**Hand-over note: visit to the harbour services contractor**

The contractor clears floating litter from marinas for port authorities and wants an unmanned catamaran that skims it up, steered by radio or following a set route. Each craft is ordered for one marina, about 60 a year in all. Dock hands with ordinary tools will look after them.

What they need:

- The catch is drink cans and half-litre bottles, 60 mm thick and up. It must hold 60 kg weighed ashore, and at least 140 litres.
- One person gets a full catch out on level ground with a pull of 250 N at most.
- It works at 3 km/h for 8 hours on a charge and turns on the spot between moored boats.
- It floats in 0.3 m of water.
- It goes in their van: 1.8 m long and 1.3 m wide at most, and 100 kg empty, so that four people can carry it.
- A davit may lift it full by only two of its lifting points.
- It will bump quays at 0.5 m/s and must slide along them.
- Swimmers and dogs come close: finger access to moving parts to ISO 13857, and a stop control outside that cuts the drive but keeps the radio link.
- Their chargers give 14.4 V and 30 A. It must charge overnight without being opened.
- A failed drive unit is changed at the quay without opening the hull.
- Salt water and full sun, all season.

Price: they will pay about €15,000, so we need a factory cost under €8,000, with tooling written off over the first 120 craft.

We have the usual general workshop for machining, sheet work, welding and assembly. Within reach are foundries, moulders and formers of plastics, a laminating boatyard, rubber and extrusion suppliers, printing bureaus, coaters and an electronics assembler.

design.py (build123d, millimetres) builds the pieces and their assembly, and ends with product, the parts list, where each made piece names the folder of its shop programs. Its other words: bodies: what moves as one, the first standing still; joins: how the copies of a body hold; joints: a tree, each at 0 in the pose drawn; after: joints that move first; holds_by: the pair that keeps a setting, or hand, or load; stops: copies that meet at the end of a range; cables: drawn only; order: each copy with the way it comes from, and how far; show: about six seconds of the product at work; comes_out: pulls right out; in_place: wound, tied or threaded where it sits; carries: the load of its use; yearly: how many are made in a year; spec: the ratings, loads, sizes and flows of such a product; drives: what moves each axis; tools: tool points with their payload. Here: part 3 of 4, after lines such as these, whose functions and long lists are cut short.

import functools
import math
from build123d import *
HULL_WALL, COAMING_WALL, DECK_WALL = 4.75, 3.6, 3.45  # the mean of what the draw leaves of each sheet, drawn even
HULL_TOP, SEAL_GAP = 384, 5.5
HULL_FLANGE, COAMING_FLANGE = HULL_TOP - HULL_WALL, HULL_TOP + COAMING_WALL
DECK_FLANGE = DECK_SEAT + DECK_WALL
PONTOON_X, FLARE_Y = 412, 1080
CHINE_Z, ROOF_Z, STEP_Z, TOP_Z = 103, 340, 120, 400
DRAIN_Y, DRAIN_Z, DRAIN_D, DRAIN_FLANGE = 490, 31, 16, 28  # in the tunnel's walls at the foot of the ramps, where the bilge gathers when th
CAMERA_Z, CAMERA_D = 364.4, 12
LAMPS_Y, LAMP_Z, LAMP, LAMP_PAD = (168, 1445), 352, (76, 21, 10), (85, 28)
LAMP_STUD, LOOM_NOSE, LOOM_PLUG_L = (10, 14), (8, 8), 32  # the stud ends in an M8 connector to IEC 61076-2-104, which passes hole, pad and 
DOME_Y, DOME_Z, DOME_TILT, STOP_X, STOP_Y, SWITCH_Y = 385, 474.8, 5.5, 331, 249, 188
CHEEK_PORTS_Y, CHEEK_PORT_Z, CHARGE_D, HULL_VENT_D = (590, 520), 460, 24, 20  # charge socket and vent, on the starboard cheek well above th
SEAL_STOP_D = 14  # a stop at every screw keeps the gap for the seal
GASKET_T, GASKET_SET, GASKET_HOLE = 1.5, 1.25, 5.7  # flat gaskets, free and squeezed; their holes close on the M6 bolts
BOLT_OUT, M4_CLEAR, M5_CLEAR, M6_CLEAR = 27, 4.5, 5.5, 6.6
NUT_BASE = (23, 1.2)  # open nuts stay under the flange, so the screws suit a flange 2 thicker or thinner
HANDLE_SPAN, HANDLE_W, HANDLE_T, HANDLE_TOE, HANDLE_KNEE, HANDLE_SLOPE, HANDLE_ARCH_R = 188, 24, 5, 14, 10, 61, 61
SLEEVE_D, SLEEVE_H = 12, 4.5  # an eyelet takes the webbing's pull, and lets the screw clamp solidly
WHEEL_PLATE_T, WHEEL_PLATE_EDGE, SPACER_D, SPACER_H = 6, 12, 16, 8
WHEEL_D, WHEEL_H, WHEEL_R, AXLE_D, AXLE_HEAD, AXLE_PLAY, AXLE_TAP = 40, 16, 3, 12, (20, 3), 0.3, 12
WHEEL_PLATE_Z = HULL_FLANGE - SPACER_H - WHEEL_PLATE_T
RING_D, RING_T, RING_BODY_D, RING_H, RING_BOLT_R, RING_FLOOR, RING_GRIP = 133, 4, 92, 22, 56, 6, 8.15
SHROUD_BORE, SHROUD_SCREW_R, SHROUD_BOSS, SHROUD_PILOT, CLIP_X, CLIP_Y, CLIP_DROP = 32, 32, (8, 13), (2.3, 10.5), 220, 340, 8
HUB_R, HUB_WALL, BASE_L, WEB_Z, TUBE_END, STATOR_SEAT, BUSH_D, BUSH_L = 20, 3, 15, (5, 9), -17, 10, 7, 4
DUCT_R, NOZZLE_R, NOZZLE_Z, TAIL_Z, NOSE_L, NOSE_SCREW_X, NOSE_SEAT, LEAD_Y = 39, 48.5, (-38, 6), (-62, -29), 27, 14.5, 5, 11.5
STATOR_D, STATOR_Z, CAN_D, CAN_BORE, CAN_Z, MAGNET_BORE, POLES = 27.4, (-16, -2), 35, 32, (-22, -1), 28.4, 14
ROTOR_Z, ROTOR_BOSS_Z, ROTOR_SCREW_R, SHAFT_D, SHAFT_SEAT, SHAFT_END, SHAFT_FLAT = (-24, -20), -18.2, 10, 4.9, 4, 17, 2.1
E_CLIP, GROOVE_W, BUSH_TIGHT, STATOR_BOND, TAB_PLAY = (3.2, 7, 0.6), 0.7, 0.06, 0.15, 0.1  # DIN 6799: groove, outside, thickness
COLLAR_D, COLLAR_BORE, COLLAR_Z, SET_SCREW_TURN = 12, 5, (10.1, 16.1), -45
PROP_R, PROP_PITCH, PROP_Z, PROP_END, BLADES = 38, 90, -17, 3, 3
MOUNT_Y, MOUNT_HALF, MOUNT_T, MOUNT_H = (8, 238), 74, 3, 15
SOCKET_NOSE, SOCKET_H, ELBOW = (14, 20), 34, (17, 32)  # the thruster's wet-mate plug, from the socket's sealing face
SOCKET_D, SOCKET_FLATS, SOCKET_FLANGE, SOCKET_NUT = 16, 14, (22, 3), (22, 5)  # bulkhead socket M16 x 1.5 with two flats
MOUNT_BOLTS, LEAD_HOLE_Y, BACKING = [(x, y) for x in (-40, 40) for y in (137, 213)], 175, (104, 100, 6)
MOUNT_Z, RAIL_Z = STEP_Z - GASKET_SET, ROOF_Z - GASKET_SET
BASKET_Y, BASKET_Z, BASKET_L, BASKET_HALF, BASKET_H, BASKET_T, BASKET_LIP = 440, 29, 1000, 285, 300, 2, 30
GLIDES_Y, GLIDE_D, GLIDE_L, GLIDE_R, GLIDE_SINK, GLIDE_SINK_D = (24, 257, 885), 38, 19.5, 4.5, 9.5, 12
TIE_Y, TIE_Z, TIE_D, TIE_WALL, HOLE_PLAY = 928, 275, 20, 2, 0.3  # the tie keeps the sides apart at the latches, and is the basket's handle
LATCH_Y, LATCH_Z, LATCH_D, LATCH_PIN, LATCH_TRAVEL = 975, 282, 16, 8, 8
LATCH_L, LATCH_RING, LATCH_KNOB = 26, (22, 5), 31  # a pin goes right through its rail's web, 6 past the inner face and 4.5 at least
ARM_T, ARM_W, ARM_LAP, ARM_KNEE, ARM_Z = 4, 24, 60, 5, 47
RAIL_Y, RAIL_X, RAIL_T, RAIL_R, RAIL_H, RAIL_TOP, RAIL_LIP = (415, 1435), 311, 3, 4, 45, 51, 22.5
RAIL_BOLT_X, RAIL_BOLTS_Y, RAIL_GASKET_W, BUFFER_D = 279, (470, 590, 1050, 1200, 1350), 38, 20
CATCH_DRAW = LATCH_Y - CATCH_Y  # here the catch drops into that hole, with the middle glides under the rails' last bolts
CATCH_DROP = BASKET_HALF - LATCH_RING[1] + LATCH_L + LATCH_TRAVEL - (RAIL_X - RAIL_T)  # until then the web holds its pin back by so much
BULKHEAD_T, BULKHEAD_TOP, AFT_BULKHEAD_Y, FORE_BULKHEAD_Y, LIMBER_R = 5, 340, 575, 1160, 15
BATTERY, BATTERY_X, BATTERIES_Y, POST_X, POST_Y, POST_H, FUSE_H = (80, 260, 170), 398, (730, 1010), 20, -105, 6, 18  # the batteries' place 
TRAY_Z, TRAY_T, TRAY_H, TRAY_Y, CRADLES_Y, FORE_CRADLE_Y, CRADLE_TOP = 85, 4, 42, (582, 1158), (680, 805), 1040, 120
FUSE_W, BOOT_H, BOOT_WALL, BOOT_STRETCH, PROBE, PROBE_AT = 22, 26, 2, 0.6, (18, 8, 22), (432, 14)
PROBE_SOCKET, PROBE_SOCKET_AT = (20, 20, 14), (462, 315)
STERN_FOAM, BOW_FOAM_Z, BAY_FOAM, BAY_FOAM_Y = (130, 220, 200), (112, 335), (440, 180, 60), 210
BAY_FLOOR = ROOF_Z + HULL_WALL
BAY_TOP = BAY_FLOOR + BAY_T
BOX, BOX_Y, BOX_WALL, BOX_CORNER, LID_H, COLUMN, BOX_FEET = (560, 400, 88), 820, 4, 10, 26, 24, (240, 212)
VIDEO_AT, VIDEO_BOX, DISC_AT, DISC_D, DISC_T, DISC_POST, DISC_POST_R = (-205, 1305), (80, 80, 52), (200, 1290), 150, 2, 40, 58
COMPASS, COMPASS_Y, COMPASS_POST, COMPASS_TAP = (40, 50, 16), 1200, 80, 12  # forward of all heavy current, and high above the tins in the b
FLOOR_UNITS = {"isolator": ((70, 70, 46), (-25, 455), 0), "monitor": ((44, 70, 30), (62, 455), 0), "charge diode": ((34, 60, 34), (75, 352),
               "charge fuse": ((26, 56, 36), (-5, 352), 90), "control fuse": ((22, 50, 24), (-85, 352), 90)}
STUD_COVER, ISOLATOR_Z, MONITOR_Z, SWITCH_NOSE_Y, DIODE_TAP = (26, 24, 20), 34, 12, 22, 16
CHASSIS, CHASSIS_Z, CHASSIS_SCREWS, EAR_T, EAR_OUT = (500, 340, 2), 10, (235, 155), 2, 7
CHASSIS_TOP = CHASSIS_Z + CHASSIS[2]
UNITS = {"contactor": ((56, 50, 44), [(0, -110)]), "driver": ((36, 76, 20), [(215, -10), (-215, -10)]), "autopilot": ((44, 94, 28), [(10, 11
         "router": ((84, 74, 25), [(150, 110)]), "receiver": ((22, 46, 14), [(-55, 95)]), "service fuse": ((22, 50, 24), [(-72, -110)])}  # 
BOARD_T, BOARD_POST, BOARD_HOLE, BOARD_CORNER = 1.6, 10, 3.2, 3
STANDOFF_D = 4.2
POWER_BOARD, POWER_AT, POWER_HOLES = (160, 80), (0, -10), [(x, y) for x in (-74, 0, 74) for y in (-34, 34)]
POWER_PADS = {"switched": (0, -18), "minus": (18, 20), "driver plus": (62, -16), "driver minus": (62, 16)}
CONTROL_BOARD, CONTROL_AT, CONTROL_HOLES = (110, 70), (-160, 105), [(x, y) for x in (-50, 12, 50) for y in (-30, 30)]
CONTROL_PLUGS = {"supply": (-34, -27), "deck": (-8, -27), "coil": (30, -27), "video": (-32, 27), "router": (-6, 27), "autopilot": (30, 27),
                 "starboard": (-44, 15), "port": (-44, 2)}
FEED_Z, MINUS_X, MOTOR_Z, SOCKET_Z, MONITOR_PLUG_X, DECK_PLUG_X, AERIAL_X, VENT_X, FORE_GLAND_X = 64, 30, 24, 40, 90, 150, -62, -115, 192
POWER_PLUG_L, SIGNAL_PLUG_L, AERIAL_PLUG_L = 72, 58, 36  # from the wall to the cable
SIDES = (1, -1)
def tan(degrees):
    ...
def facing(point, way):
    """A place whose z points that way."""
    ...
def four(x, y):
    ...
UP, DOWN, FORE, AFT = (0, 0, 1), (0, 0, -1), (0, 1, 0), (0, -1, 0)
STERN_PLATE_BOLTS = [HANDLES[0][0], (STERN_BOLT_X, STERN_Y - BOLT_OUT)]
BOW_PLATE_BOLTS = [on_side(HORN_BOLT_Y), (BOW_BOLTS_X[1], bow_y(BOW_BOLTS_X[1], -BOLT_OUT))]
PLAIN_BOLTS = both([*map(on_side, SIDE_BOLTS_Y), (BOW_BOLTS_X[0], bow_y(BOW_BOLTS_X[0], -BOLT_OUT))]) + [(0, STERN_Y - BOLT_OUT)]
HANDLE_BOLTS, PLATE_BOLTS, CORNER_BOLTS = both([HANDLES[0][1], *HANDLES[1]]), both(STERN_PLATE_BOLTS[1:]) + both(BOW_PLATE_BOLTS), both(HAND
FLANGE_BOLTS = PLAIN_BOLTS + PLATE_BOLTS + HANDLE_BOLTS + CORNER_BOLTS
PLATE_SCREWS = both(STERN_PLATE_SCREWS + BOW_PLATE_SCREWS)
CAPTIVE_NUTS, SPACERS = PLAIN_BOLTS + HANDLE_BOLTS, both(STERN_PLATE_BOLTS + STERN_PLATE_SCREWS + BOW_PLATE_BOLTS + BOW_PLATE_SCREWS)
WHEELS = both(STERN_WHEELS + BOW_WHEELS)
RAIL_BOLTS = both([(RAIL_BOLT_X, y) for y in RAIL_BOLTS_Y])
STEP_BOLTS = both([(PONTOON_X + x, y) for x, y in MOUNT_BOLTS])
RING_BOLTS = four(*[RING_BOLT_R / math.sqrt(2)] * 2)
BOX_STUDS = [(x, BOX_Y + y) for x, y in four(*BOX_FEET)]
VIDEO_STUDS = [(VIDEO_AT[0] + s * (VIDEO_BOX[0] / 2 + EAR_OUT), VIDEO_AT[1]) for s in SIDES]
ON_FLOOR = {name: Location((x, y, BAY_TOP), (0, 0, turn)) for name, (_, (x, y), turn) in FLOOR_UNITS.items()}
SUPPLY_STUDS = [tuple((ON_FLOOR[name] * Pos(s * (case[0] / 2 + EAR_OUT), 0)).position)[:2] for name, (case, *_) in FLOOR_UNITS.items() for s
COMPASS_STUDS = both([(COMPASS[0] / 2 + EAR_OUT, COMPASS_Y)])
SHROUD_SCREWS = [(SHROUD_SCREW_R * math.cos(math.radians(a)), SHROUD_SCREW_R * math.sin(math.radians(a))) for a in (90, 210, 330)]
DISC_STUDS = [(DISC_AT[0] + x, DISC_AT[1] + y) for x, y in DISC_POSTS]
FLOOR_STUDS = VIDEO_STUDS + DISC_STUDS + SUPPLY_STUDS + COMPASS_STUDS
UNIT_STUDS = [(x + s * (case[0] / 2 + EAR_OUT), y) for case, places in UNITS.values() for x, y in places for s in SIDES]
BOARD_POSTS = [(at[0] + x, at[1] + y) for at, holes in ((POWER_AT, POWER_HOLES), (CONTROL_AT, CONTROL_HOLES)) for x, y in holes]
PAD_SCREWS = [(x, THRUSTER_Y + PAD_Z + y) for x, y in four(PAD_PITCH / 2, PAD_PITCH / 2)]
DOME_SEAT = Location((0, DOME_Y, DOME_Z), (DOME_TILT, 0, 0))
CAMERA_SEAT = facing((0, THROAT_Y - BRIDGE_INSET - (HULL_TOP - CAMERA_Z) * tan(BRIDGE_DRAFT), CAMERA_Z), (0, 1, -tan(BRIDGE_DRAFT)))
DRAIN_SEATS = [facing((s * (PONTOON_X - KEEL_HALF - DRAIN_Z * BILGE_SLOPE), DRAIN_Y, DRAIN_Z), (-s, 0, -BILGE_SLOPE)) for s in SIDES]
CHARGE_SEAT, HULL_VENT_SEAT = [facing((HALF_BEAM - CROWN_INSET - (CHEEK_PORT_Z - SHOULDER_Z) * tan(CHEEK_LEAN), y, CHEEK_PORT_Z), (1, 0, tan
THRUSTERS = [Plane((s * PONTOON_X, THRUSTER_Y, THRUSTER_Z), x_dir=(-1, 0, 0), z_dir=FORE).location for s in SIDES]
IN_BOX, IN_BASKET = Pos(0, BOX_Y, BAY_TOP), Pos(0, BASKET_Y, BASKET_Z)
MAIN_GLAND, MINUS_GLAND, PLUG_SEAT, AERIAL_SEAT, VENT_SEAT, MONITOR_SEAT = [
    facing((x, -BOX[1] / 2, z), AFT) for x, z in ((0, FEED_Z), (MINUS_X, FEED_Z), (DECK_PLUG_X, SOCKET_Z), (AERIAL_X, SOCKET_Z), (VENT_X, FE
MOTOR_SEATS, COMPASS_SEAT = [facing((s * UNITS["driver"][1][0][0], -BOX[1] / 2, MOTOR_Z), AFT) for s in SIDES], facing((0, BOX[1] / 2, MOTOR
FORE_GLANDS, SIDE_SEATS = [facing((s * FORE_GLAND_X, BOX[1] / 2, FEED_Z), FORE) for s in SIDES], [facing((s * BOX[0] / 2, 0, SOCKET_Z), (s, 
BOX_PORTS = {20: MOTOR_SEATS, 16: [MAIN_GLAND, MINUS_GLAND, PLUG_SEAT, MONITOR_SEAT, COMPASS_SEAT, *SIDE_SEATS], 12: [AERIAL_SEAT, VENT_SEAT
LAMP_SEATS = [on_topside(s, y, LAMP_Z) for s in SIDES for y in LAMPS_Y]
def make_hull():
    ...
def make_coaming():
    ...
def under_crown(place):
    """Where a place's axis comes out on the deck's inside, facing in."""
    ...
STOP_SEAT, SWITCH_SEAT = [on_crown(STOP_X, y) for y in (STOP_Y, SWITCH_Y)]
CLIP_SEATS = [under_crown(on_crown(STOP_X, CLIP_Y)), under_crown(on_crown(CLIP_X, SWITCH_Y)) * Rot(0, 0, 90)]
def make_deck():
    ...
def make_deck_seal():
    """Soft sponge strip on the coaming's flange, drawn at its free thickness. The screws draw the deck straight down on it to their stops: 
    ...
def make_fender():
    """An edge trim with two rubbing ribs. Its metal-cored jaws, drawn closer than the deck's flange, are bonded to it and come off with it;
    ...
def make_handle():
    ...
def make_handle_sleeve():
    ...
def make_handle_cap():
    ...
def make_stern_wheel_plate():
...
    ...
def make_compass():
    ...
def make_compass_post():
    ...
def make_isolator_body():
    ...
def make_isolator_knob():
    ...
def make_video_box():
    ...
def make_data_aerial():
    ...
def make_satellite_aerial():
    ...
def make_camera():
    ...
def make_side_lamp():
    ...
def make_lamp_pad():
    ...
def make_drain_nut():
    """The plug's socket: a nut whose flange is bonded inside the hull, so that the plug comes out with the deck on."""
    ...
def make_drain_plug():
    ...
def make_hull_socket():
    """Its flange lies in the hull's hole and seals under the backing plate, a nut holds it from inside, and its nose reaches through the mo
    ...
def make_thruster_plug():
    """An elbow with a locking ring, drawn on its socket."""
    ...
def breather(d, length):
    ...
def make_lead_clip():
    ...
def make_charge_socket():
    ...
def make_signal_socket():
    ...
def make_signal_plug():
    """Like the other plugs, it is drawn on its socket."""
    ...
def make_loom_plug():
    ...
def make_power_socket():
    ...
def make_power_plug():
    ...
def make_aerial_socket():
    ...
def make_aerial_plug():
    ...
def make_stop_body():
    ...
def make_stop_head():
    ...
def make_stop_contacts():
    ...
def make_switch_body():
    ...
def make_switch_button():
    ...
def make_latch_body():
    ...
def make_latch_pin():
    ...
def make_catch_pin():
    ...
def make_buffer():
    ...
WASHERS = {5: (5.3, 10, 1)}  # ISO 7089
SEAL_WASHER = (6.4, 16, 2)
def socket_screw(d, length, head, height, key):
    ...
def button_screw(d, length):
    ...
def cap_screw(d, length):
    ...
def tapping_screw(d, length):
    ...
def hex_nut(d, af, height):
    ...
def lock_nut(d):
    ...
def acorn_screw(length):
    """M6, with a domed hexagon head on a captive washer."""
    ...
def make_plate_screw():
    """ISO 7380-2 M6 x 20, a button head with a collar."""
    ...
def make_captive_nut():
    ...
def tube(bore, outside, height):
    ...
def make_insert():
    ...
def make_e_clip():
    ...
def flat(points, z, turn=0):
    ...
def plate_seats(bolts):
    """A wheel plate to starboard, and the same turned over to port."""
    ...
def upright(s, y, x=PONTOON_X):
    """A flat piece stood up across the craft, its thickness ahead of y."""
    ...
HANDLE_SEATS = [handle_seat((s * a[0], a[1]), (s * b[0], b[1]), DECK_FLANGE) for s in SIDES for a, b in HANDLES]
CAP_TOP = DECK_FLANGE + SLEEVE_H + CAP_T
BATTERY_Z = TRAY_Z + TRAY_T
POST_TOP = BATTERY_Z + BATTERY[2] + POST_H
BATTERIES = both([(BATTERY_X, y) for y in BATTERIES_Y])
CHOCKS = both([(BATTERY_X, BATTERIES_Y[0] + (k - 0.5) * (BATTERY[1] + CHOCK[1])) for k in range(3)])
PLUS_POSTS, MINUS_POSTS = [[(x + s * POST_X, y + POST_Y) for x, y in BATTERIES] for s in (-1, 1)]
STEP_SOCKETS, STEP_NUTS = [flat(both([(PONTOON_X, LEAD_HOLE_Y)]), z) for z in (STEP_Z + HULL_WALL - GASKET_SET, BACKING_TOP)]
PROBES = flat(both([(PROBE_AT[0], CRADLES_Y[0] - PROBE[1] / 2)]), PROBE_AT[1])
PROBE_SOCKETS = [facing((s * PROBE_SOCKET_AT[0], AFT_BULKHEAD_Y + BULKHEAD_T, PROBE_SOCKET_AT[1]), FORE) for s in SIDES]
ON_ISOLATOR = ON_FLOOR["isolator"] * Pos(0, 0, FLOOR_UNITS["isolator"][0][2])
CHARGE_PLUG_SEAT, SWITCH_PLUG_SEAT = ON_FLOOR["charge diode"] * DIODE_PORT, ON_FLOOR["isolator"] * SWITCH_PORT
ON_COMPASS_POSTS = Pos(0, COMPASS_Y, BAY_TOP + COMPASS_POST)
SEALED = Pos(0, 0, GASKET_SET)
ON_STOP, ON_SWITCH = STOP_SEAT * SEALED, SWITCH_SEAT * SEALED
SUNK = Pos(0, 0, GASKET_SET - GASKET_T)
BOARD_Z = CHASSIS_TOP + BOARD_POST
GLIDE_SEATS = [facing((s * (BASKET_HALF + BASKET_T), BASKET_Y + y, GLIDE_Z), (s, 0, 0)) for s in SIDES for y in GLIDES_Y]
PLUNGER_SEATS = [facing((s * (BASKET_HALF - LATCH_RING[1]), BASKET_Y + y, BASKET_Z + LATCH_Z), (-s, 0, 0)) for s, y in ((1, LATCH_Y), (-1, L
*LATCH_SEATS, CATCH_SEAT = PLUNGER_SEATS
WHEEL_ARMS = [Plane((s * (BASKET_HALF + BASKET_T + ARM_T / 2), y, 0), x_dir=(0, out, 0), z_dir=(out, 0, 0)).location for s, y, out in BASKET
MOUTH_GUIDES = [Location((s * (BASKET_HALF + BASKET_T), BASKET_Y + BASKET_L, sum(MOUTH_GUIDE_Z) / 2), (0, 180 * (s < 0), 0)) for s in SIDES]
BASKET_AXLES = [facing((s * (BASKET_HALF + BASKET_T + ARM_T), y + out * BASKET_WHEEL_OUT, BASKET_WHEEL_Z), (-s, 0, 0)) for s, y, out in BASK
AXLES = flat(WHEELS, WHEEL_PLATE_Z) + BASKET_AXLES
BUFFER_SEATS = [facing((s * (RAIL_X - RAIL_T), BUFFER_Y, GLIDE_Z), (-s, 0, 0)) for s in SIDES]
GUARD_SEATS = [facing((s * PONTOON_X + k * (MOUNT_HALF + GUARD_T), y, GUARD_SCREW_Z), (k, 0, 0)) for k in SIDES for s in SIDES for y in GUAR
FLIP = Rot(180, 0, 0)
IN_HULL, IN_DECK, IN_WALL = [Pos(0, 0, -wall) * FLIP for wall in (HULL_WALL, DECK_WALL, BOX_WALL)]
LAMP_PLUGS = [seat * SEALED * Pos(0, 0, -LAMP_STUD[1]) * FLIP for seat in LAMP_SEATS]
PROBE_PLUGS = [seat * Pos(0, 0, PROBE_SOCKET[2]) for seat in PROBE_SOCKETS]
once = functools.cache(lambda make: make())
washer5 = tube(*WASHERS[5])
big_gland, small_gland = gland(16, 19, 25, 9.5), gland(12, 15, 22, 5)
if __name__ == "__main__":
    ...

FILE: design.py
    assembly = Compound(children=[
        make_hull(),  # Hull-1
        make_coaming(),  # Coaming-1
        make_deck(),  # Deck-1
        make_deck_seal(),  # Deck seal-1
        *[p * tube(M6_CLEAR, SEAL_STOP_D, SEAL_GAP) for p in flat(FLANGE_BOLTS, COAMING_FLANGE)],  # Seal stop
        make_fender(),  # Fender-1
        *[p * once(make_handle) for p in HANDLE_SEATS],  # Handle
        *[p * Pos(0, s * HANDLE_SPAN / 2) * once(make_handle_sleeve) for p in HANDLE_SEATS for s in SIDES],  # Handle sleeve
        *[p * Pos(0, s * HANDLE_SPAN / 2, SLEEVE_H) * once(make_handle_cap) for p in HANDLE_SEATS for s in SIDES],  # Handle cap
        *[p * once(make_stern_wheel_plate) for p in plate_seats(STERN_PLATE_BOLTS)],  # Stern wheel plate
        *[p * once(make_bow_wheel_plate) for p in plate_seats(BOW_PLATE_BOLTS)],  # Bow wheel plate
        *[p * once(make_plate_spacer) for p in flat(SPACERS, HULL_FLANGE - SPACER_H)],  # Plate spacer
        *[p * once(make_plate_screw) for p in flat(PLATE_SCREWS, COAMING_FLANGE)],  # Plate screw
        *[p * Pos(0, 0, -WHEEL_H - 2 * AXLE_PLAY) * once(make_guide_wheel) for p in AXLES],  # Guide wheel
        *[p * once(make_wheel_axle) for p in AXLES],  # Wheel axle
        *[p * button_screw(6, 14) for p in flat(WHEELS, WHEEL_PLATE_Z + WHEEL_PLATE_T) + [p * Pos(0, 0, ARM_T) for p in BASKET_AXLES]],  # Axle screw
        *[p * once(make_captive_nut) for p in flat(CAPTIVE_NUTS, HULL_FLANGE, 180)],  # Captive nut
        *[p * acorn_screw(25) for p in flat(PLAIN_BOLTS, DECK_FLANGE)],  # Flange bolt
        *[p * acorn_screw(25) for p in flat(PLATE_BOLTS, DECK_FLANGE)],  # Plate bolt
        *[p * acorn_screw(35) for p in flat(HANDLE_BOLTS, CAP_TOP)],  # Handle bolt
        *[p * acorn_screw(35) for p in flat(CORNER_BOLTS, CAP_TOP)],  # Corner bolt
        *[p * SEALED * once(make_side_lamp) for p in LAMP_SEATS],  # Side lamp
        *[p * SUNK * once(make_lamp_pad) for p in LAMP_SEATS],  # Lamp pad
        *[p * IN_HULL * hex_nut(LAMP_STUD[0], 14, 4) for p in LAMP_SEATS],  # Lamp nut
        *[p * once(make_loom_plug) for p in LAMP_PLUGS + PROBE_PLUGS],  # Loom plug

        make_ring_bedding(),  # Ring bedding-1
        DOME_SEAT * make_dome_ring(),  # Dome ring-1
        DOME_SEAT * Pos(0, 0, RING_H) * make_dome_gasket(),  # Dome gasket-1
        DOME_SEAT * Pos(0, 0, RING_H) * SEALED * make_dome(),  # Dome-1
        DOME_SEAT * Pos(0, 0, RING_FLOOR) * make_satellite_aerial(),  # Satellite aerial-1
        DOME_SEAT * FLIP * hex_nut(12, 16, 4),  # Aerial nut-1
        *[DOME_SEAT * Pos(x, y, RING_T) * button_screw(4, 20) for x, y in RING_BOLTS],  # Ring screw
        *[DOME_SEAT * Pos(x, y, -RING_GRIP) * tube(4.3, 12, 2) for x, y in RING_BOLTS],  # Ring washer
        *[DOME_SEAT * Pos(x, y, -RING_GRIP) * FLIP * lock_nut(4) for x, y in RING_BOLTS],  # Ring nut
        STOP_SEAT * SUNK * make_guard_gasket(),  # Guard gasket-1
        ON_STOP * make_stop_guard(),  # Stop guard-1
        *[under_crown(STOP_SEAT * Pos(*p)) * tapping_screw(2.9, 13) for p in SHROUD_SCREWS],  # Stop guard screw
        ON_STOP * make_stop_body(),  # Stop button body-1
        ON_STOP * make_stop_head(),  # Stop button head-1
        ON_STOP * make_stop_contacts(),  # Stop button contacts-1
        STOP_SEAT * IN_DECK * tube(22, 29, 6),  # Stop button nut-1
        ON_SWITCH * make_switch_body(),  # Power switch body-1
        ON_SWITCH * make_switch_button(),  # Power switch button-1
        SWITCH_SEAT * SUNK * tube(19, 22, GASKET_T),  # Power switch seal-1
        SWITCH_SEAT * IN_DECK * hex_nut(19, 22, 3),  # Power switch nut-1
        *[p * once(make_lead_clip) for p in CLIP_SEATS],  # Lead clip

        *[p * once(make_thruster_base) for p in THRUSTERS],  # Thruster base
        *[p * once(make_nozzle) for p in THRUSTERS],  # Nozzle
        *[p * Pos(0, 0, BASE_L) * once(make_nose_cone) for p in THRUSTERS],  # Nose cone
        *[p * once(make_stator) for p in THRUSTERS],  # Stator
        *[p * Pos(0, 0, WEB_Z[1]) * once(make_bush) for p in THRUSTERS],  # Front bush
        *[p * Pos(0, 0, TUBE_END) * FLIP * once(make_bush) for p in THRUSTERS],  # Rear bush
        *[p * once(make_magnet_ring) for p in THRUSTERS],  # Magnet ring
        *[p * once(make_rotor_end) for p in THRUSTERS],  # Rotor end
        *[p * Rot(0, 0, SET_SCREW_TURN) * once(make_thruster_shaft) for p in THRUSTERS],  # Thruster shaft
        *[p * Pos(0, 0, ROTOR_Z[0] - E_CLIP[2]) * once(make_e_clip) for p in THRUSTERS],  # Shaft clip
        *[p * Location((0, 0, sum(COLLAR_Z) / 2), (0, 0, SET_SCREW_TURN)) * once(make_shaft_collar) for p in THRUSTERS],  # Shaft collar
        *[p * Rot(0, 0, SET_SCREW_TURN) * Location((SHAFT_FLAT + 4, 0, sum(COLLAR_Z) / 2), (0, 90, 0)) * socket_screw(3, 4, [], 0, 1.5) for p in THRUSTERS],  # Set screw
        THRUSTERS[0] * make_right_propeller(),  # Right propeller-1
        THRUSTERS[1] * make_left_propeller(),  # Left propeller-1
        *[p * Pos(s * ROTOR_SCREW_R, 0, ROTOR_Z[0] - PROP_END) * FLIP * button_screw(3, 6) for p in THRUSTERS for s in SIDES],  # Propeller screw
        *[p * seat * once(make_insert) for p in THRUSTERS for seat in ARM_INSERTS],  # Arm insert
        *[p * seat * button_screw(3, 6) for p in THRUSTERS for seat in ARM_SEATS],  # Arm screw
        *[p * Pos(s * NOSE_SCREW_X, 0, BASE_L + NOSE_SEAT) * tapping_screw(2.9, 13) for p in THRUSTERS for s in SIDES],  # Nose screw
        *[p * seat * once(make_insert) for p in THRUSTERS for seat in PAD_SEATS],  # Pad insert

        *[Pos(s * PONTOON_X + x, y, MOUNT_Z) * cap_screw(3, 8) for s in SIDES for x, y in PAD_SCREWS],  # Pad screw
        *[Pos(s * PONTOON_X, 0, MOUNT_Z) * once(make_thruster_mount) for s in SIDES],  # Thruster mount
        *[Pos(s * PONTOON_X, LEAD_HOLE_Y, MOUNT_Z) * once(make_mount_gasket) for s in SIDES],  # Mount gasket
        *[Pos(s * PONTOON_X, LEAD_HOLE_Y, STEP_Z + HULL_WALL) * once(make_backing_plate) for s in SIDES],  # Backing plate
        *[p * tube(*SEAL_WASHER) for p in flat(STEP_BOLTS, MOUNT_Z - MOUNT_T, 180)],  # Mount washer
        *[p * button_screw(6, 20) for p in flat(STEP_BOLTS, MOUNT_Z - MOUNT_T - SEAL_WASHER[2], 180)],  # Mount bolt
        *[p * once(make_hull_socket) for p in STEP_SOCKETS],  # Hull socket
        *[p * tube(SOCKET_D, SOCKET_FLANGE[0], GASKET_T) for p in STEP_SOCKETS],  # Hull socket seal
        *[p * hex_nut(SOCKET_D, *SOCKET_NUT) for p in STEP_NUTS],  # Hull socket nut
        *[p * once(make_thruster_plug) for p in STEP_SOCKETS],  # Thruster plug
        *[Pos(s * PONTOON_X, 0, 0) * once(make_thruster_guard) for s in SIDES],  # Thruster guard
        *[Location((s * PONTOON_X, MOUNT_Y[0], 0), (90, 0, 0)) * once(make_guard_grille) for s in SIDES],  # Guard grille
        *[p * button_screw(4, 8) for p in GUARD_SEATS],  # Guard screw

        Pos(RAIL_X, RAIL_Y[0], RAIL_Z) * make_starboard_rail(),  # Starboard rail-1
        Pos(-RAIL_X, RAIL_Y[0], RAIL_Z) * make_port_rail(),  # Port rail-1
        *[Pos(s * RAIL_BOLT_X, RAIL_BOLTS_Y[0], RAIL_Z) * once(make_rail_gasket) for s in SIDES],  # Rail gasket
        *[p * button_screw(6, 20) for p in flat(RAIL_BOLTS, RAIL_Z - RAIL_T, 180)],  # Rail bolt
        *[p * lock_nut(6) for p in flat(RAIL_BOLTS, BAY_TOP)],  # Rail nut
        *[p * once(make_buffer) for p in BUFFER_SEATS],  # Stop buffer
        *[p * Pos(0, 0, -RAIL_T) * FLIP * button_screw(6, 10) for p in BUFFER_SEATS],  # Buffer screw
        IN_BASKET * Pos(0, 0, BASKET_T) * make_basket_floor(),  # Basket floor-1
        IN_BASKET * make_starboard_side(),  # Starboard side-1
        IN_BASKET * make_port_side(),  # Port side-1
        IN_BASKET * make_basket_back(),  # Basket back-1
        IN_BASKET * make_basket_ramp(),  # Basket ramp-1
        IN_BASKET * facing((0, TIE_Y, TIE_Z), (1, 0, 0)) * make_basket_tie(),  # Basket tie-1
        *[p * once(make_wheel_arm) for p in WHEEL_ARMS],  # Wheel arm
        *[p * once(make_mouth_guide) for p in MOUTH_GUIDES],  # Mouth guide
        *[p * once(make_glide) for p in GLIDE_SEATS],  # Glide
        *[p * Pos(0, 0, GLIDE_L - GLIDE_SINK) * cap_screw(6, 20) for p in GLIDE_SEATS],  # Glide screw
        *[p * Pos(0, 0, -BASKET_T) * FLIP * lock_nut(6) for p in GLIDE_SEATS],  # Glide nut
        *[p * Pos(0, 0, -BASKET_T) * FLIP * once(make_glide_cap) for p in GLIDE_SEATS],  # Glide cap
        *[p * once(make_latch_body) for p in LATCH_SEATS],  # Latch body
        *[p * once(make_latch_pin) for p in LATCH_SEATS],  # Latch pin
        CATCH_SEAT * once(make_latch_body),  # Catch body-1
        CATCH_SEAT * Pos(0, 0, CATCH_DROP) * make_catch_pin(),  # Catch pin-1
        *[p * FLIP * tube(LATCH_D + HOLE_PLAY, *LATCH_RING) for p in PLUNGER_SEATS],  # Latch washer
        *[p * Pos(0, 0, -LATCH_RING[1] - BASKET_T) * FLIP * hex_nut(LATCH_D, 24, 8) for p in PLUNGER_SEATS],  # Latch nut

        *[upright(s, AFT_BULKHEAD_Y) * once(make_aft_bulkhead) for s in SIDES],  # Aft bulkhead
        *[upright(s, FORE_BULKHEAD_Y) * once(make_fore_bulkhead) for s in SIDES],  # Fore bulkhead
        *[upright(s, y) * once(make_tray_cradle) for s in SIDES for y in CRADLES_Y],  # Tray cradle
        *[upright(s, FORE_CRADLE_Y) * once(make_fore_cradle) for s in SIDES],  # Fore cradle
        *[Pos(s * BATTERY_X, TRAY_Y[0], TRAY_Z) * once(make_battery_tray) for s in SIDES],  # Battery tray
        *[Pos(s * PONTOON_X, AFT_BULKHEAD_Y - STERN_FOAM[1] / 2, BULKHEAD_TOP - STERN_FOAM[2]) * once(make_stern_foam) for s in SIDES],  # Stern foam
        *[Location((s * PONTOON_X, FORE_BULKHEAD_Y + BULKHEAD_T, BOW_FOAM_Z[s < 0]), (0, 180 * (s < 0), 0)) * once(make_bow_foam) for s in SIDES],  # Bow foam
        Pos(0, BAY_FOAM_Y, BAY_FLOOR) * make_bay_foam(),  # Bay foam-1
        *[p * once(make_battery) for p in flat(BATTERIES, BATTERY_Z)],  # Battery
        *[p * once(make_battery_strap) for p in flat(BATTERIES, TRAY_Z)],  # Battery strap
        *[p * once(make_battery_chock) for p in flat(CHOCKS, BATTERY_Z)],  # Battery chock
        *[p * once(make_terminal_fuse) for p in flat(PLUS_POSTS, POST_TOP)],  # Terminal fuse
        *[p * button_screw(6, 30) for p in flat(PLUS_POSTS, POST_TOP + FUSE_H)],  # Plus bolt
        *[p * button_screw(6, 12) for p in flat(MINUS_POSTS, POST_TOP)],  # Minus bolt
        *[p * Rot(0, 0, 180 * (k % 2)) * once(make_terminal_boot) for k, p in enumerate(flat(PLUS_POSTS, POST_TOP))],  # Terminal boot
        *[p * once(make_leak_probe) for p in PROBES],  # Leak probe
        *[p * once(make_probe_socket) for p in PROBE_SOCKETS],  # Probe socket
        *[p * SEALED * once(make_drain_plug) for p in DRAIN_SEATS],  # Drain plug
        *[p * SUNK * tube(DRAIN_D, DRAIN_FLANGE - 2, GASKET_T) for p in DRAIN_SEATS],  # Drain seal
        *[p * IN_HULL * once(make_drain_nut) for p in DRAIN_SEATS],  # Drain nut
        CAMERA_SEAT * SEALED * make_camera(),  # Camera-1
        CAMERA_SEAT * SUNK * tube(CAMERA_D, 18, GASKET_T),  # Camera seal-1
        CAMERA_SEAT * IN_HULL * hex_nut(CAMERA_D, 15, 4),  # Camera nut-1
        CHARGE_SEAT * SEALED * make_charge_socket(),  # Charge socket-1
        CHARGE_SEAT * SUNK * tube(CHARGE_D, 34, GASKET_T),  # Charge seal-1
        CHARGE_SEAT * IN_DECK * hex_nut(CHARGE_D, 30, 6),  # Charge nut-1
        HULL_VENT_SEAT * SEALED * breather(HULL_VENT_D, 13),  # Hull vent-1
        HULL_VENT_SEAT * SUNK * tube(HULL_VENT_D, 30, GASKET_T),  # Hull vent seal-1
        HULL_VENT_SEAT * IN_DECK * hex_nut(HULL_VENT_D, 26, 6),  # Hull vent nut-1

        Pos(0, 0, BAY_FLOOR) * make_bay_floor(),  # Bay floor-1
        *[p * tube(0, 5, 15) for p in flat(BOX_STUDS, BAY_FLOOR)],  # Box stud
        *[p * tube(0, 4, 10) for p in flat(FLOOR_STUDS, BAY_FLOOR)],  # Floor stud
        *[p * washer5 for p in flat(BOX_STUDS, BAY_TOP + BOX_WALL)],  # Box washer
        *[p * lock_nut(5) for p in flat(BOX_STUDS, BAY_TOP + BOX_WALL + WASHERS[5][2])],  # Box nut
        Pos(*VIDEO_AT, BAY_TOP) * make_video_box(),  # Video box-1
        *[p * lock_nut(4) for p in flat(VIDEO_STUDS, BAY_TOP + EAR_T)],  # Video nut
        ON_FLOOR["isolator"] * make_isolator_body(),  # Isolator body-1
        ON_ISOLATOR * make_isolator_knob(),  # Isolator knob-1
        SWITCH_PLUG_SEAT * once(make_loom_plug),  # Switch plug-1
        ON_FLOOR["monitor"] * make_battery_monitor(),  # Battery monitor-1
        ON_FLOOR["charge diode"] * make_charge_diode(),  # Charge diode-1
        CHARGE_PLUG_SEAT * once(make_power_socket),  # Charge lead socket-1
        CHARGE_PLUG_SEAT * once(make_power_plug),  # Charge lead plug-1
        ON_FLOOR["charge fuse"] * make_charge_fuse(),  # Charge fuse-1
        ON_FLOOR["control fuse"] * make_control_fuse(),  # Control fuse-1
        *[p * lock_nut(4) for p in flat(SUPPLY_STUDS, BAY_TOP + EAR_T)],  # Isolator nut
        *[p * once(make_compass_post) for p in flat(COMPASS_STUDS, BAY_TOP)],  # Compass post
        ON_COMPASS_POSTS * make_compass(),  # Compass-1
        *[p * button_screw(4, 8) for p in flat(COMPASS_STUDS, BAY_TOP + COMPASS_POST + EAR_T)],  # Compass screw
        *[p * hex_nut(4, 7, DISC_POST) for p in flat(DISC_STUDS, BAY_TOP)],  # Aerial post
        Pos(*DISC_AT, BAY_TOP + DISC_POST) * make_ground_plane(),  # Ground plane-1
        *[p * button_screw(4, 8) for p in flat(DISC_STUDS, BAY_TOP + DISC_POST + DISC_T)],  # Ground plane screw
        Pos(*DISC_AT, BAY_TOP + DISC_POST + DISC_T) * make_data_aerial(),  # Data aerial-1
        IN_BOX * make_control_box(),  # Control box-1
        IN_BOX * Pos(0, 0, BOX[2] + LID_H) * FLIP * make_box_lid(),  # Box lid-1
        *[IN_BOX * p * cap_screw(6, 30) for p in flat(LID_SCREWS, BOX[2] + LID_H - 8)],  # Lid screw
        IN_BOX * Pos(0, 0, CHASSIS_Z) * make_chassis(),  # Chassis-1
        *[IN_BOX * p * button_screw(5, 8) for p in flat(four(*CHASSIS_SCREWS), CHASSIS_TOP)],  # Chassis screw
        *[IN_BOX * p * make_contactor() for p in flat(UNITS["contactor"][1], CHASSIS_TOP)],  # Contactor
        *[IN_BOX * p * once(make_motor_driver) for p in flat(UNITS["driver"][1], CHASSIS_TOP)],  # Motor driver
        *[IN_BOX * p * make_autopilot() for p in flat(UNITS["autopilot"][1], CHASSIS_TOP)],  # Autopilot
        *[IN_BOX * p * make_router() for p in flat(UNITS["router"][1], CHASSIS_TOP)],  # Router
        *[IN_BOX * p * make_receiver() for p in flat(UNITS["receiver"][1], CHASSIS_TOP)],  # Receiver
        *[IN_BOX * p * make_service_fuse() for p in flat(UNITS["service fuse"][1], CHASSIS_TOP)],  # Service fuse
        *[IN_BOX * p * tube(0, 4, 12) for p in flat(UNIT_STUDS, CHASSIS_Z)],  # Unit stud
        *[IN_BOX * p * lock_nut(4) for p in flat(UNIT_STUDS, CHASSIS_TOP + EAR_T)],  # Unit nut
        *[IN_BOX * p * tube(3, STANDOFF_D, CHASSIS[2] + BOARD_POST) for p in flat(BOARD_POSTS, CHASSIS_Z)],  # Board post
        IN_BOX * Pos(*POWER_AT, BOARD_Z) * make_power_board(),  # Power board-1
        IN_BOX * Pos(*CONTROL_AT, BOARD_Z) * make_control_board(),  # Control board-1
        *[IN_BOX * p * button_screw(3, 6) for p in flat(BOARD_POSTS, BOARD_Z + BOARD_T)],  # Board screw
        *[IN_BOX * p * big_gland for p in (MAIN_GLAND, MINUS_GLAND)],  # Power gland
        *[IN_BOX * p * small_gland for p in FORE_GLANDS],  # Signal gland
        IN_BOX * VENT_SEAT * breather(12, 8),  # Breather-1
        *[IN_BOX * p * IN_WALL * hex_nut(20, 26, 5) for p in BOX_PORTS[20]],  # Power port nut
        *[IN_BOX * p * IN_WALL * hex_nut(16, 22, 4) for p in BOX_PORTS[16]],  # Large port nut
        *[IN_BOX * p * IN_WALL * hex_nut(12, 17, 4) for p in BOX_PORTS[12]],  # Small port nut
        IN_BOX * PLUG_SEAT * once(make_signal_socket),  # Deck socket-1
        IN_BOX * PLUG_SEAT * once(make_signal_plug),  # Deck plug-1
        *[IN_BOX * p * once(make_signal_socket) for p in SIDE_SEATS],  # Side socket
        *[IN_BOX * p * once(make_signal_plug) for p in SIDE_SEATS],  # Side plug
        *[IN_BOX * p * once(make_power_socket) for p in MOTOR_SEATS],  # Motor socket
        *[IN_BOX * p * once(make_power_plug) for p in MOTOR_SEATS],  # Motor plug
        *[IN_BOX * p * once(make_signal_socket) for p in (MONITOR_SEAT, COMPASS_SEAT)],  # Bus socket
        *[IN_BOX * p * once(make_signal_plug) for p in (MONITOR_SEAT, COMPASS_SEAT)],  # Bus plug
        IN_BOX * AERIAL_SEAT * make_aerial_socket(),  # Aerial socket-1
        IN_BOX * AERIAL_SEAT * make_aerial_plug(),  # Aerial plug-1
    ])


# ======== Wiring

def xyz(place, *point):
    return tuple((place * Pos(*point)).position)


def way(place, *direction):
    return [round(b - a, 4) for a, b in zip(xyz(place, 0, 0, 0), xyz(place, *direction))]


def boxed(*points):
    return [xyz(IN_BOX, *p) for p in points]


def lead(d, colour, *corners):
    """A cable along straight runs, bent at four diameters."""
    points = [Vector(p) for p in corners]
    ways = [(b - a).normalized() for a, b in zip(points, points[1:])]
    through = [(points[0], ways[0])]
    for p, a, b in zip(points[1:], ways, ways[1:]):
        back = 4 * d * tan(a.get_angle(b) / 2)
        through += [(p - a * back, a), (p + b * back, b)] if back > 0.5 else []
    through.append((points[-1], ways[-1]))
    return {"d": d, "finish": colour + " plastic", "through": [["craft", [round(c, 2) for c in p], [round(c, 4) for c in w]] for p, w in through]}


def plug(name, rise=0):
    x, y = CONTROL_PLUGS[name]
    return CONTROL_AT[0] + x, CONTROL_AT[1] + y, rise or BOARD_Z + BOARD_T


def pad(name, s=1, rise=0):
    x, y = POWER_PADS[name]
    return POWER_AT[0] + s * x, POWER_AT[1] + y, rise or BOARD_Z + BOARD_T


def unit(name, x, y, rise=0, k=0):
    """A point on a unit's top, or at some height over it."""
    case, places = UNITS[name]
    return places[k][0] + x, places[k][1] + y, rise or CHASSIS_TOP + case[2]


def lid(name, x, y):
    """A point on the top of a unit that stands on the floor."""
    return xyz(ON_FLOOR[name], x, y, FLOOR_UNITS[name][0][2])


def stud(name, end, x=0, y=0, z=0):
    """A point from the middle of a stud's cover: the battery's (-1) or the load's (1)."""
    return xyz(ON_FLOOR[name], x, end * (FLOOR_UNITS[name][0][1] + STUD_COVER[1]) / 2 + y, {"isolator": ISOLATOR_Z, "monitor": MONITOR_Z}[name] + z)


def side_cables(k, s):
    """One pontoon's battery links and feeds, its thruster's supply, signal and motor leads, and the loom of its lamps and leak probe."""
    cables = []
    for posts, top, colour, name, lane in ((PLUS_POSTS, POST_TOP + FUSE_H, "red", "isolator", BAY_TOP + 48), (MINUS_POSTS, POST_TOP, "black", "monitor", BAY_TOP + 37)):
        (x, y), (_, next_y) = posts[2 * k:2 * k + 2]
        cables.append(lead(7, colour, (x, y + 5, top + 3.6), (x, next_y - 5, top + 3.6)))
        end = stud(name, -1, s * STUD_COVER[0] / 2)  # plus and minus are tied one above the other, so that their fields cancel
        cables.append(lead(7, colour, (x, y, top + 3.3), (x, y, lane), (s * 330, end[1], lane), (s * 170, end[1], lane), (s * 110, *end[1:]), end))
    for name, colour, y in (("driver plus", "red", -24), ("driver minus", "black", 26)):
        cables.append(lead(4, colour, *boxed(pad(name, s), pad(name, s, 52), unit("driver", -s * 8, y, 52, k), unit("driver", -s * 8, y, 0, k))))
    high = 76 + 6 * k
    cables.append(lead(2.5, "white", *boxed(unit("autopilot", s * 12, -38), unit("autopilot", s * 12, -38, high), unit("driver", s * 8, 26, high, k), unit("driver", s * 8, 26, 0, k))))
    # the stator's thin tail lies in the water; in the still air of hull and box the motor lead has three cores of 4 mm2
    x, driver_x, motor_z, elbow = s * PONTOON_X, UNITS["driver"][1][k][0], BAY_TOP + MOTOR_Z, xyz(STEP_SOCKETS[k], 0, -ELBOW[0], -ELBOW[1])
    cables += [lead(6, "black", xyz(THRUSTERS[k], 0, LEAD_Y, STATOR_Z[1]), xyz(THRUSTERS[k], 0, LEAD_Y, BASE_L + NOSE_L + 4), (x, elbow[1] - 10, elbow[2]), elbow),
               lead(10, "orange", xyz(STEP_SOCKETS[k], 0, 0, SOCKET_H), (x, LEAD_HOLE_Y, motor_z), (s * 260, 290, motor_z), (driver_x, 420, motor_z),
                    xyz(IN_BOX * MOTOR_SEATS[k], 0, 0, POWER_PLUG_L)),
               lead(10, "orange", *boxed(xyz(MOTOR_SEATS[k], 0, 0, -14), unit("driver", 0, -50, MOTOR_Z, k)))]
    # three leads are moulded into the side plug, and each ends in a plug of its own: the loom lies wholly inside, and it, a lamp or the probe is changed alone
    entry = lambda dy, dz: [(s * (BOX[0] / 2 + SIGNAL_PLUG_L + run), BOX_Y + dy, BAY_TOP + SOCKET_Z + dz) for run in (40, 0)]
    aft, fore, wet = [[xyz(seat, 0, 0, LOOM_PLUG_L + run) for run in (0, 14)] for seat in (*LAMP_PLUGS[2 * k:2 * k + 2], PROBE_PLUGS[k])]
    probe, (wall_x, socket_y, socket_z) = xyz(PROBES[k], 0, 0, PROBE[2]), xyz(PROBE_SOCKETS[k], 0, 0, PROBE_SOCKET[2] / 2)
    cables += [lead(3, "black", *aft, (wall_x, 400, LAMP_Z + 16), (wall_x, 700, LAMP_Z + 16), *entry(-2, 2)), lead(3, "black", *fore, *entry(2, 2)),
               lead(3, "black", *wet, (wall_x, 690, LAMP_Z), *entry(0, -2)),
               lead(3, "black", probe, (*probe[:2], TRAY_Z - 28), (wall_x, probe[1], TRAY_Z), (wall_x, probe[1], socket_z - 70), (wall_x, socket_y, socket_z - 40),
                    (wall_x, socket_y, socket_z - PROBE_SOCKET[1] / 2))]
    inside, high = xyz(SIDE_SEATS[k], 0, 0, -12), (107, 68)[k]
    riser = (inside[0] - s * 15, inside[1])
    return cables + [lead(3, "grey", *boxed(inside, (*riser, SOCKET_Z), (*riser, high), plug(SHIP_SIDES[k], high), plug(SHIP_SIDES[k])))]


def bridge(d, colour, a, b, high):
    """Up from one terminal, across at a height above the floor, and down on another."""
    return lead(d, colour, a, (*a[:2], BAY_TOP + high), (*b[:2], BAY_TOP + high), b)


def jumper(d, colour, a, b, high):
    """The same inside the box."""
    return bridge(d, colour, *boxed(a, b), high)


def supply_cables():
    """Main leads, charge circuit, and the isolator's and monitor's small leads."""
    face, top, gland_y = STUD_COVER[1] / 2, STUD_COVER[2] / 2, -BOX[1] / 2 - 47
    main = lambda name, x: [stud(name, 1, y=face), stud(name, 1, y=face + 22), *boxed((x, gland_y, FEED_Z))]
    return [
        lead(9, "red", *main("isolator", 0), *boxed(unit("contactor", 0, -STUD_Y - 6, FEED_Z))),
        lead(9, "black", *main("monitor", MINUS_X), *boxed((MINUS_X, -70, FEED_Z), pad("minus", 1, FEED_Z), pad("minus"))),
        bridge(4, "red", lid("charge diode", -8, 20), lid("charge fuse", 0, -20), 56),
        bridge(4, "red", lid("charge fuse", 0, 20), stud("isolator", -1, 6, z=top), 64),
        bridge(4, "black", lid("charge diode", 8, 20), stud("monitor", 1, 6, z=top), 70),
        bridge(4, "red", stud("isolator", -1, -6, z=top), lid("control fuse", 0, -16), 64),
        bridge(2.5, "red", lid("control fuse", 5, 16), lid("isolator", -27, -27), 60),
        bridge(2.5, "red", lid("control fuse", -5, 16), lid("monitor", -16, -27), 76),
        bridge(2.5, "black", lid("isolator", 27, 27), stud("monitor", 1, -6, z=top), 58),
        lead(5, "violet", lid("monitor", 14, 10), xyz(Pos(0, 0, 26), *lid("monitor", 14, 10)), *(xyz(IN_BOX * MONITOR_SEAT, 0, 0, SIGNAL_PLUG_L + run) for run in (20, 0))),
        lead(4, "violet", *boxed(xyz(MONITOR_SEAT, 0, 0, -12), (MONITOR_PLUG_X, -165, SOCKET_Z), (MONITOR_PLUG_X, -165, 88), unit("autopilot", 16, -26, 88), unit("autopilot", 16, -26))),
    ]


def shared_cables():
    socket_z, lug_z = BAY_TOP + SOCKET_Z, FEED_Z + 1
    video_z, camera_z = BAY_TOP + VIDEO_BOX[2] / 2 - 4, xyz(CAMERA_SEAT, 0, 0, -80)[2]
    clip = lambda k, y: xyz(CLIP_SEATS[k], 0, y, CLIP_DROP)
    charge, switch = xyz(CHARGE_PLUG_SEAT, 0, 0, POWER_PLUG_L + 38), xyz(SWITCH_PLUG_SEAT, 0, 0, LOOM_PLUG_L + 45)
    return [
        lead(7, "red", *boxed(unit("contactor", 0, STUD_Y + 6, lug_z), pad("switched", 1, lug_z), pad("switched"))),
        lead(4, "red", *boxed(unit("contactor", -7.5, -STUD_Y, lug_z), unit("service fuse", 0, -14, lug_z), unit("service fuse", 0, -14))),
        jumper(2.5, "red", unit("service fuse", 0, 16), (plug("supply")[0] - 2.5, *plug("supply")[1:]), 100),
        jumper(2.5, "black", (pad("minus", -1)[0] - 4, pad("minus")[1] + 4, BOARD_Z + BOARD_T), (plug("supply")[0] + 2.5, *plug("supply")[1:]), 94),
        jumper(3.5, "blue", plug("coil"), unit("contactor", -20, 16), 88),
        jumper(3.5, "grey", plug("autopilot"), unit("autopilot", -10, 38), 60),
        jumper(3.5, "grey", plug("router"), unit("router", -25, 28), 74),
        jumper(2.5, "white", unit("receiver", 0, -14), unit("autopilot", -14, -28), 58),
        jumper(4, "blue", unit("autopilot", 10, 36), unit("router", -25, 0), 62),
        lead(4, "black", *boxed(xyz(PLUG_SEAT, 0, 0, -12), (DECK_PLUG_X, -160, SOCKET_Z), (DECK_PLUG_X, -160, 103), plug("deck", 103), plug("deck"))),
        lead(3, "black", *boxed(xyz(AERIAL_SEAT, 0, 0, -12), (AERIAL_X, -165, SOCKET_Z), (AERIAL_X, -165, 74), (-45, 30, 74), unit("autopilot", 0, -40, 74), unit("autopilot", 0, -40))),
        lead(5, "violet", *(xyz(ON_COMPASS_POSTS, 0, -COMPASS[1] / 2 - run, COMPASS[2] / 2) for run in (0, 25)), *(xyz(IN_BOX * COMPASS_SEAT, 0, 0, SIGNAL_PLUG_L + run) for run in (25, 0))),
        lead(4, "violet", *boxed(xyz(COMPASS_SEAT, 0, 0, -12), (0, unit("autopilot", 0, UNITS["autopilot"][0][1] / 2)[1], MOTOR_Z))),
        # the deck's four leads lie in bights, so that the deck can be lifted before they are unplugged
        lead(5, "black", xyz(IN_BOX * PLUG_SEAT, 0, 0, SIGNAL_PLUG_L), (DECK_PLUG_X, 520, socket_z), (DECK_PLUG_X, 470, 422), (DECK_PLUG_X, 280, 422), (20, 280, 422), (20, 235, 422),
             (230, 235, 422), (230, 410, 460), clip(0, -70), clip(0, 22), xyz(ON_STOP, 0, 36, -39), xyz(ON_STOP, 0, 19, -39)),
        lead(4, "black", xyz(ON_SWITCH, 0, 0, -34), xyz(ON_SWITCH, 0, 0, -58), xyz(ON_SWITCH, -36, 0, -58), clip(1, -35), clip(1, 35), (0, SWITCH_Y, 422), (switch[0], 260, 422), (*switch[:2], 422), switch,
             xyz(SWITCH_PLUG_SEAT, 0, 0, LOOM_PLUG_L)),
        lead(9, "black", xyz(CHARGE_SEAT * SEALED, 0, 0, -22), xyz(CHARGE_SEAT, 0, 0, -60), (290, 540, 440), (120, 540, 440), (120, 450, 440), (charge[0], 450, 440), (*charge[:2], 440), charge,
             xyz(CHARGE_PLUG_SEAT, 0, 0, POWER_PLUG_L)),
        lead(3, "black", xyz(DOME_SEAT, 0, 0, RING_FLOOR - 14), xyz(DOME_SEAT, 0, 0, -40), (-210, 390, 435), (-210, 540, 435), (AERIAL_X, 540, socket_z),
             xyz(IN_BOX * AERIAL_SEAT, 0, 0, AERIAL_PLUG_L)),
        lead(3, "black", (DISC_AT[0], DISC_AT[1] - 35, BAY_TOP + DISC_POST + DISC_T + 6), (FORE_GLAND_X, 1180, BAY_TOP + DISC_POST + DISC_T + 6), (FORE_GLAND_X, 1100, BAY_TOP + FEED_Z),
             *boxed((FORE_GLAND_X, 170, FEED_Z), unit("router", 30, 20, FEED_Z), unit("router", 30, 20))),
        lead(4, "grey", *boxed(plug("video"), plug("video", FEED_Z)), (-FORE_GLAND_X, 1100, BAY_TOP + FEED_Z), (VIDEO_AT[0], 1190, video_z), (VIDEO_AT[0], VIDEO_AT[1] - VIDEO_BOX[1] / 2 - 15, video_z)),
        lead(3, "black", xyz(CAMERA_SEAT * SEALED, 0, 0, -34), xyz(CAMERA_SEAT, 0, 0, -80), (-120, 1340, camera_z), (-150, 1388, video_z), (VIDEO_AT[0], 1388, video_z),
             (VIDEO_AT[0], VIDEO_AT[1] + VIDEO_BOX[1] / 2 + 15, video_z)),
    ]


# ======== The product

def made(folder, material, finish, **more):
    return {"folder": folder, "material": material, "finish": finish, **more}


def bought(name, grams, material, finish, *threads):
    return {"bought": name, "grams": grams, "material": material, "finish": finish, **({"threads": list(threads)} if threads else {})}


def a4(name):
    return {"bought": name, "material": STAINLESS, "finish": "stainless steel"}


def thread(male, d, pitch, start, end, place=Location()):
    return {"male": male, "d": d, "pitch": pitch, "from": list(xyz(place, 0, 0, start)), "to": list(xyz(place, 0, 0, end))}


def nose_thread(male, place=Location()):
    return thread(male, LOOM_NOSE[0], 1, 1, LOOM_NOSE[1], place)

def acorn(length, grams):
    return bought(f"acorn head screw M6 x {length} with a captive washer, A4", grams, STAINLESS, "stainless steel", thread(True, 6, 1, 0, -length))


def coupling(place, kind, grams, fixing, male, *ring):
    """A socket in the box's wall and its plug; male is true if the ring's thread is outside the socket."""
    return {f"{place} socket": bought(f"sealed panel socket, {kind}, IP67", grams, "brass, nickel plated", "nickel", thread(True, fixing, 1.5, 0, -12), thread(male, *ring)),
            f"{place} plug": bought(f"sealed cable plug, {kind}, IP67", grams, "PA6", "black plastic", thread(not male, *ring))}


def some(name, last, first=1):
    return [f"{name}-{k}" for k in range(first, last + 1)]


def put(copies, source=UP, travel=450):
    return {"put": copies.split(", ") if isinstance(copies, str) else copies, "from": list(source), "travel": travel}


def group(name, *steps):
    return {"group": name, "steps": list(steps)}


def first(copy):
    return {"put": [copy]}


STAINLESS, MARINE, ORANGE = "stainless steel 316", "aluminium 5052-H32", "#f2580f plastic"
MOTOR = "flooded brushless outrunner kit 2814, potted stator and magnet ring, 12.8 V 24 A, 0.5 N m"
STOP, SWITCH = "sealed marine emergency stop, 22 mm mount, latching mushroom head, two NC contacts, 10 A, IP67", "sealed marine on/off button, 19 mm barrel, latching, 5 A, IP67"
LATCH, ENCLOSURE = "index plunger M16x1.5, pin 8, travel 8, with rest position, stainless", "polyester enclosure 560 x 400 x 114, IP66, brass inserts, gasket in the lid, supplied machined"
SATELLITE, CAMERA, DRAIN = "RTK satellite aerial, stud mount with a coaxial socket", "video camera 130 degrees, through-panel M12 with gasket, IP68, 12 V 1 W", "wing drain plug M16 with sealing flange"
GLAND, CHARGE = "nylon gland M16 with its sealing ring, grips 5 to 10 mm, IP68", "sealed panel socket, 2 poles, 40 A, with screw cap and gasket, IP68"
HULL_VENT, SIDE_LAMP = "high-flow membrane vent M20 x 1.5 with gasket, IP68", "LED marker lamp on an M10 stud that ends in an M8 connector, with pad and nut, IP68, 12 V 0.5 W"
HANDLE = "marine strap handle, polyester webbing moulded in rubber, with fixed stainless eyelets and end caps, working load 1500 N"
ISOLATOR_SWITCH = "remote battery isolator switch 12 V 200 A, latching, opens when its control loop opens, with a manual override knob, IP66"
CATCH = "index plunger M16x1.5, pin 8, travel 8, small knob, no rest position, stainless"
BUSH = "flanged plain bush 5 x 7 x 5, flange 11, acetal for running under water"
WET_SOCKET = "wet-mate bulkhead socket, 3 poles, keyed, 30 A, M16 with two flats, gasket, nut and a moulded tail, IP68"
PROPELLERS, SHIP_SIDES = ("Right propeller-1", "Left propeller-1"), ("starboard", "port")


def rotor(k):
    n = k + 1
    return [f"Magnet ring-{n}", f"Rotor end-{n}", f"Thruster shaft-{n}", f"Shaft clip-{n}", f"Shaft collar-{n}", f"Set screw-{n}", PROPELLERS[k], *some("Propeller screw", 2 * n, 2 * n - 1)]


def thruster_steps(k):
    n, name = k + 1, SHIP_SIDES[k]
    arms = lambda piece: [put(f"{piece}-{4 * k + j + 1}", way(THRUSTERS[k] * seat, 0, 0, 1), 30) for j, seat in enumerate(ARM_SEATS)]
    # the stator's tail is threaded through the base before its plug is moulded on, and the thruster is run on the bench
    return [group(f"{name} drive", first(f"Thruster base-{n}"), *arms("Arm insert"), put(f"Front bush-{n}", FORE, 30), put(f"Stator-{n}", AFT, 30), put(f"Rear bush-{n}", AFT, 30),
                  group(f"{name} rotor", first(f"Rotor end-{n}"), put(f"Thruster shaft-{n}", FORE, 30), put(f"Shaft clip-{n}", way(THRUSTERS[k], -1, 0, 0), 30),
                        put(f"Magnet ring-{n}", FORE, 60)), put(f"@{name} rotor", AFT, 70),
                  put(f"Shaft collar-{n}", FORE, 30), put(f"Set screw-{n}", way(THRUSTERS[k] * Rot(0, 0, SET_SCREW_TURN), 1, 0, 0), 60),
                  put(PROPELLERS[k], AFT, 50), put(some("Propeller screw", 2 * n, 2 * n - 1), AFT, 30),
                  group(f"{name} nozzle", first(f"Nozzle-{n}"), put(some("Pad insert", 4 * n, 4 * n - 3), UP, 20)), put(f"@{name} nozzle", AFT, 80),
                  *arms("Arm screw"), put(f"Nose cone-{n}", FORE, 30), put(some("Nose screw", 2 * n, 2 * n - 1), FORE, 50),
                  put(f"Thruster mount-{n}", UP, 30), put(some("Pad screw", 4 * n, 4 * n - 3), UP, 30)),
            put(f"@{name} drive", DOWN, 150),
            put(some("Mount washer", 4 * n, 4 * n - 3), DOWN, 130), put(some("Mount bolt", 4 * n, 4 * n - 3), DOWN, 150), put(f"Thruster plug-{n}", DOWN, 130),
            group(f"{name} guard", first(f"Thruster guard-{n}"), put(f"Guard grille-{n}", AFT, 20)), put(f"@{name} guard", DOWN, 150)]


def wheel_steps(k, name, low, high):
    path = [[0, 0, -2], [0, 200, 0]] if k % 2 else [[0, 0, -100]]  # a bow plate's heel slides in over the lamp
    return [group(name, first(WHEEL_PLATES[k]), put(some("Plate spacer", 4 * k + 4, 4 * k + 1), UP, 30),
                  put(some("Guide wheel", high, low), DOWN, 30), put(some("Wheel axle", high, low), DOWN, 50), put(some("Axle screw", high, low), UP, 30)),
            {"put": ["@" + name], "path": path}, put(some("Plate screw", 2 * k + 2, 2 * k + 1), UP, 60)]


def basket_wheel_steps(k, s):
    pair = lambda name: some(name, len(WHEELS) + 2 * k + 2, len(WHEELS) + 2 * k + 1)
    return [put(pair("Guide wheel"), (s, 0, 0), 30), put(pair("Wheel axle"), (s, 0, 0), 50), put(pair("Axle screw"), (-s, 0, 0), 30)]


def fitting_steps(seat, seal, body, nut, travel, *onward):
    """Through-hull fittings go in from outside, and their nuts come down through the open top."""
    outward = [way(seat, 0, 0, travel), *onward]
    return [{"put": [seal], "path": outward}, {"put": [body], "path": outward}, {"put": [nut], "path": [way(seat, 0, 0, -35), [0, 0, 450]]}]


def port_nuts(copies, x, y):
    return {"put": copies, "path": [[x, y, 0], [0, 0, 100]]}


def across(name, count, travel, inward=False):
    """Copies that come from starboard, then those that come from port."""
    return [put(some(name, (k + 1) * count // 2, k * count // 2 + 1), (-s if inward else s, 0, 0), travel) for k, s in enumerate(SIDES)]


DOME_UP, DOME_DOWN, STOP_UP, STOP_DOWN, SWITCH_UP, SWITCH_DOWN = [way(seat, 0, 0, s) for seat in (DOME_SEAT, STOP_SEAT, SWITCH_SEAT) for s in SIDES]
CHEEK_OUT, CHEEK_IN = [way(CHARGE_SEAT, 0, 0, s) for s in SIDES]
WHEEL_PLATES = [f"{end} wheel plate-{n}" for n in (1, 2) for end in ("Stern", "Bow")]
BASKET = ["Basket floor-1", "Starboard side-1", "Port side-1", "Basket back-1", "Basket ramp-1", "Basket tie-1", *some("Glide", 6), *some("Glide screw", 6), *some("Glide nut", 6),
          *some("Glide cap", 6), *some("Latch body", 2), "Catch body-1", *some("Latch washer", 3), *some("Latch nut", 3), *some("Wheel arm", 4), *some("Mouth guide", 2),
          *some("Wheel axle", len(AXLES), len(WHEELS) + 1), *some("Axle screw", len(AXLES), len(WHEELS) + 1)]
UNLATCHED = {f"{name} latch": LATCH_TRAVEL for name in SHIP_SIDES}
SPIN, DRAW, ROLL = 2160, 960, round(math.degrees(2 * CATCH_DRAW / WHEEL_D))

product = {
    "name": "Litter-skimming catamaran drone",
    "yearly": 60,
    "pieces": {
        "Hull": made("hull", "ASA", ORANGE),
        "Coaming": made("coaming", "ASA", ORANGE),
        "Deck": made("deck", "ASA", ORANGE),
        "Deck seal": bought("self-adhesive soft EPDM sponge strip 20 x 8, closed-cell, 15 kPa at 25%, by the metre", 120, "foam", "black rubber"),
        "Seal stop": bought("plain spacer for M6, 14 x 5.5, PC", 1, "PC", "black plastic"),
        "Fender": bought("EPDM edge fender profile 22 x 19 with a skirt, aluminium core and gripping fins for 2 to 5 mm, by the metre", 1550, "rubber EPDM", "black rubber"),
        "Handle": bought(HANDLE, 45, "rubber EPDM", "black rubber"),
        "Handle sleeve": bought(HANDLE, 3, STAINLESS, "stainless steel"),
        "Handle cap": bought(HANDLE, 12, STAINLESS, "stainless steel"),
        "Stern wheel plate": made("stern_wheel_plate", STAINLESS, "stainless steel"),
        "Bow wheel plate": made("bow_wheel_plate", STAINLESS, "stainless steel"),
        "Plate spacer": made("plate_spacer", STAINLESS, "stainless steel"),
        "Guide wheel": made("guide_wheel", "HDPE", "black plastic"),
        "Wheel axle": made("wheel_axle", STAINLESS, "stainless steel"),
        # every screw that goes into a tapped hole, an insert or a captive nut has a nylon locking patch
        "Axle screw": a4("ISO7380 M6x14"), "Flange bolt": acorn(25, 10), "Plate bolt": acorn(25, 10), "Handle bolt": acorn(35, 12), "Corner bolt": acorn(35, 12),
        "Plate screw": bought("button head screw with collar M6 x 20, ISO 7380-2, A4", 6, STAINLESS, "stainless steel", thread(True, 6, 1, 0, -20)),
        "Captive nut": bought("bonding nut M6 on a perforated base 23 across, A4", 5, STAINLESS, "stainless steel", thread(False, 6, 1, 0, NUT_BASE[1] + 5)),
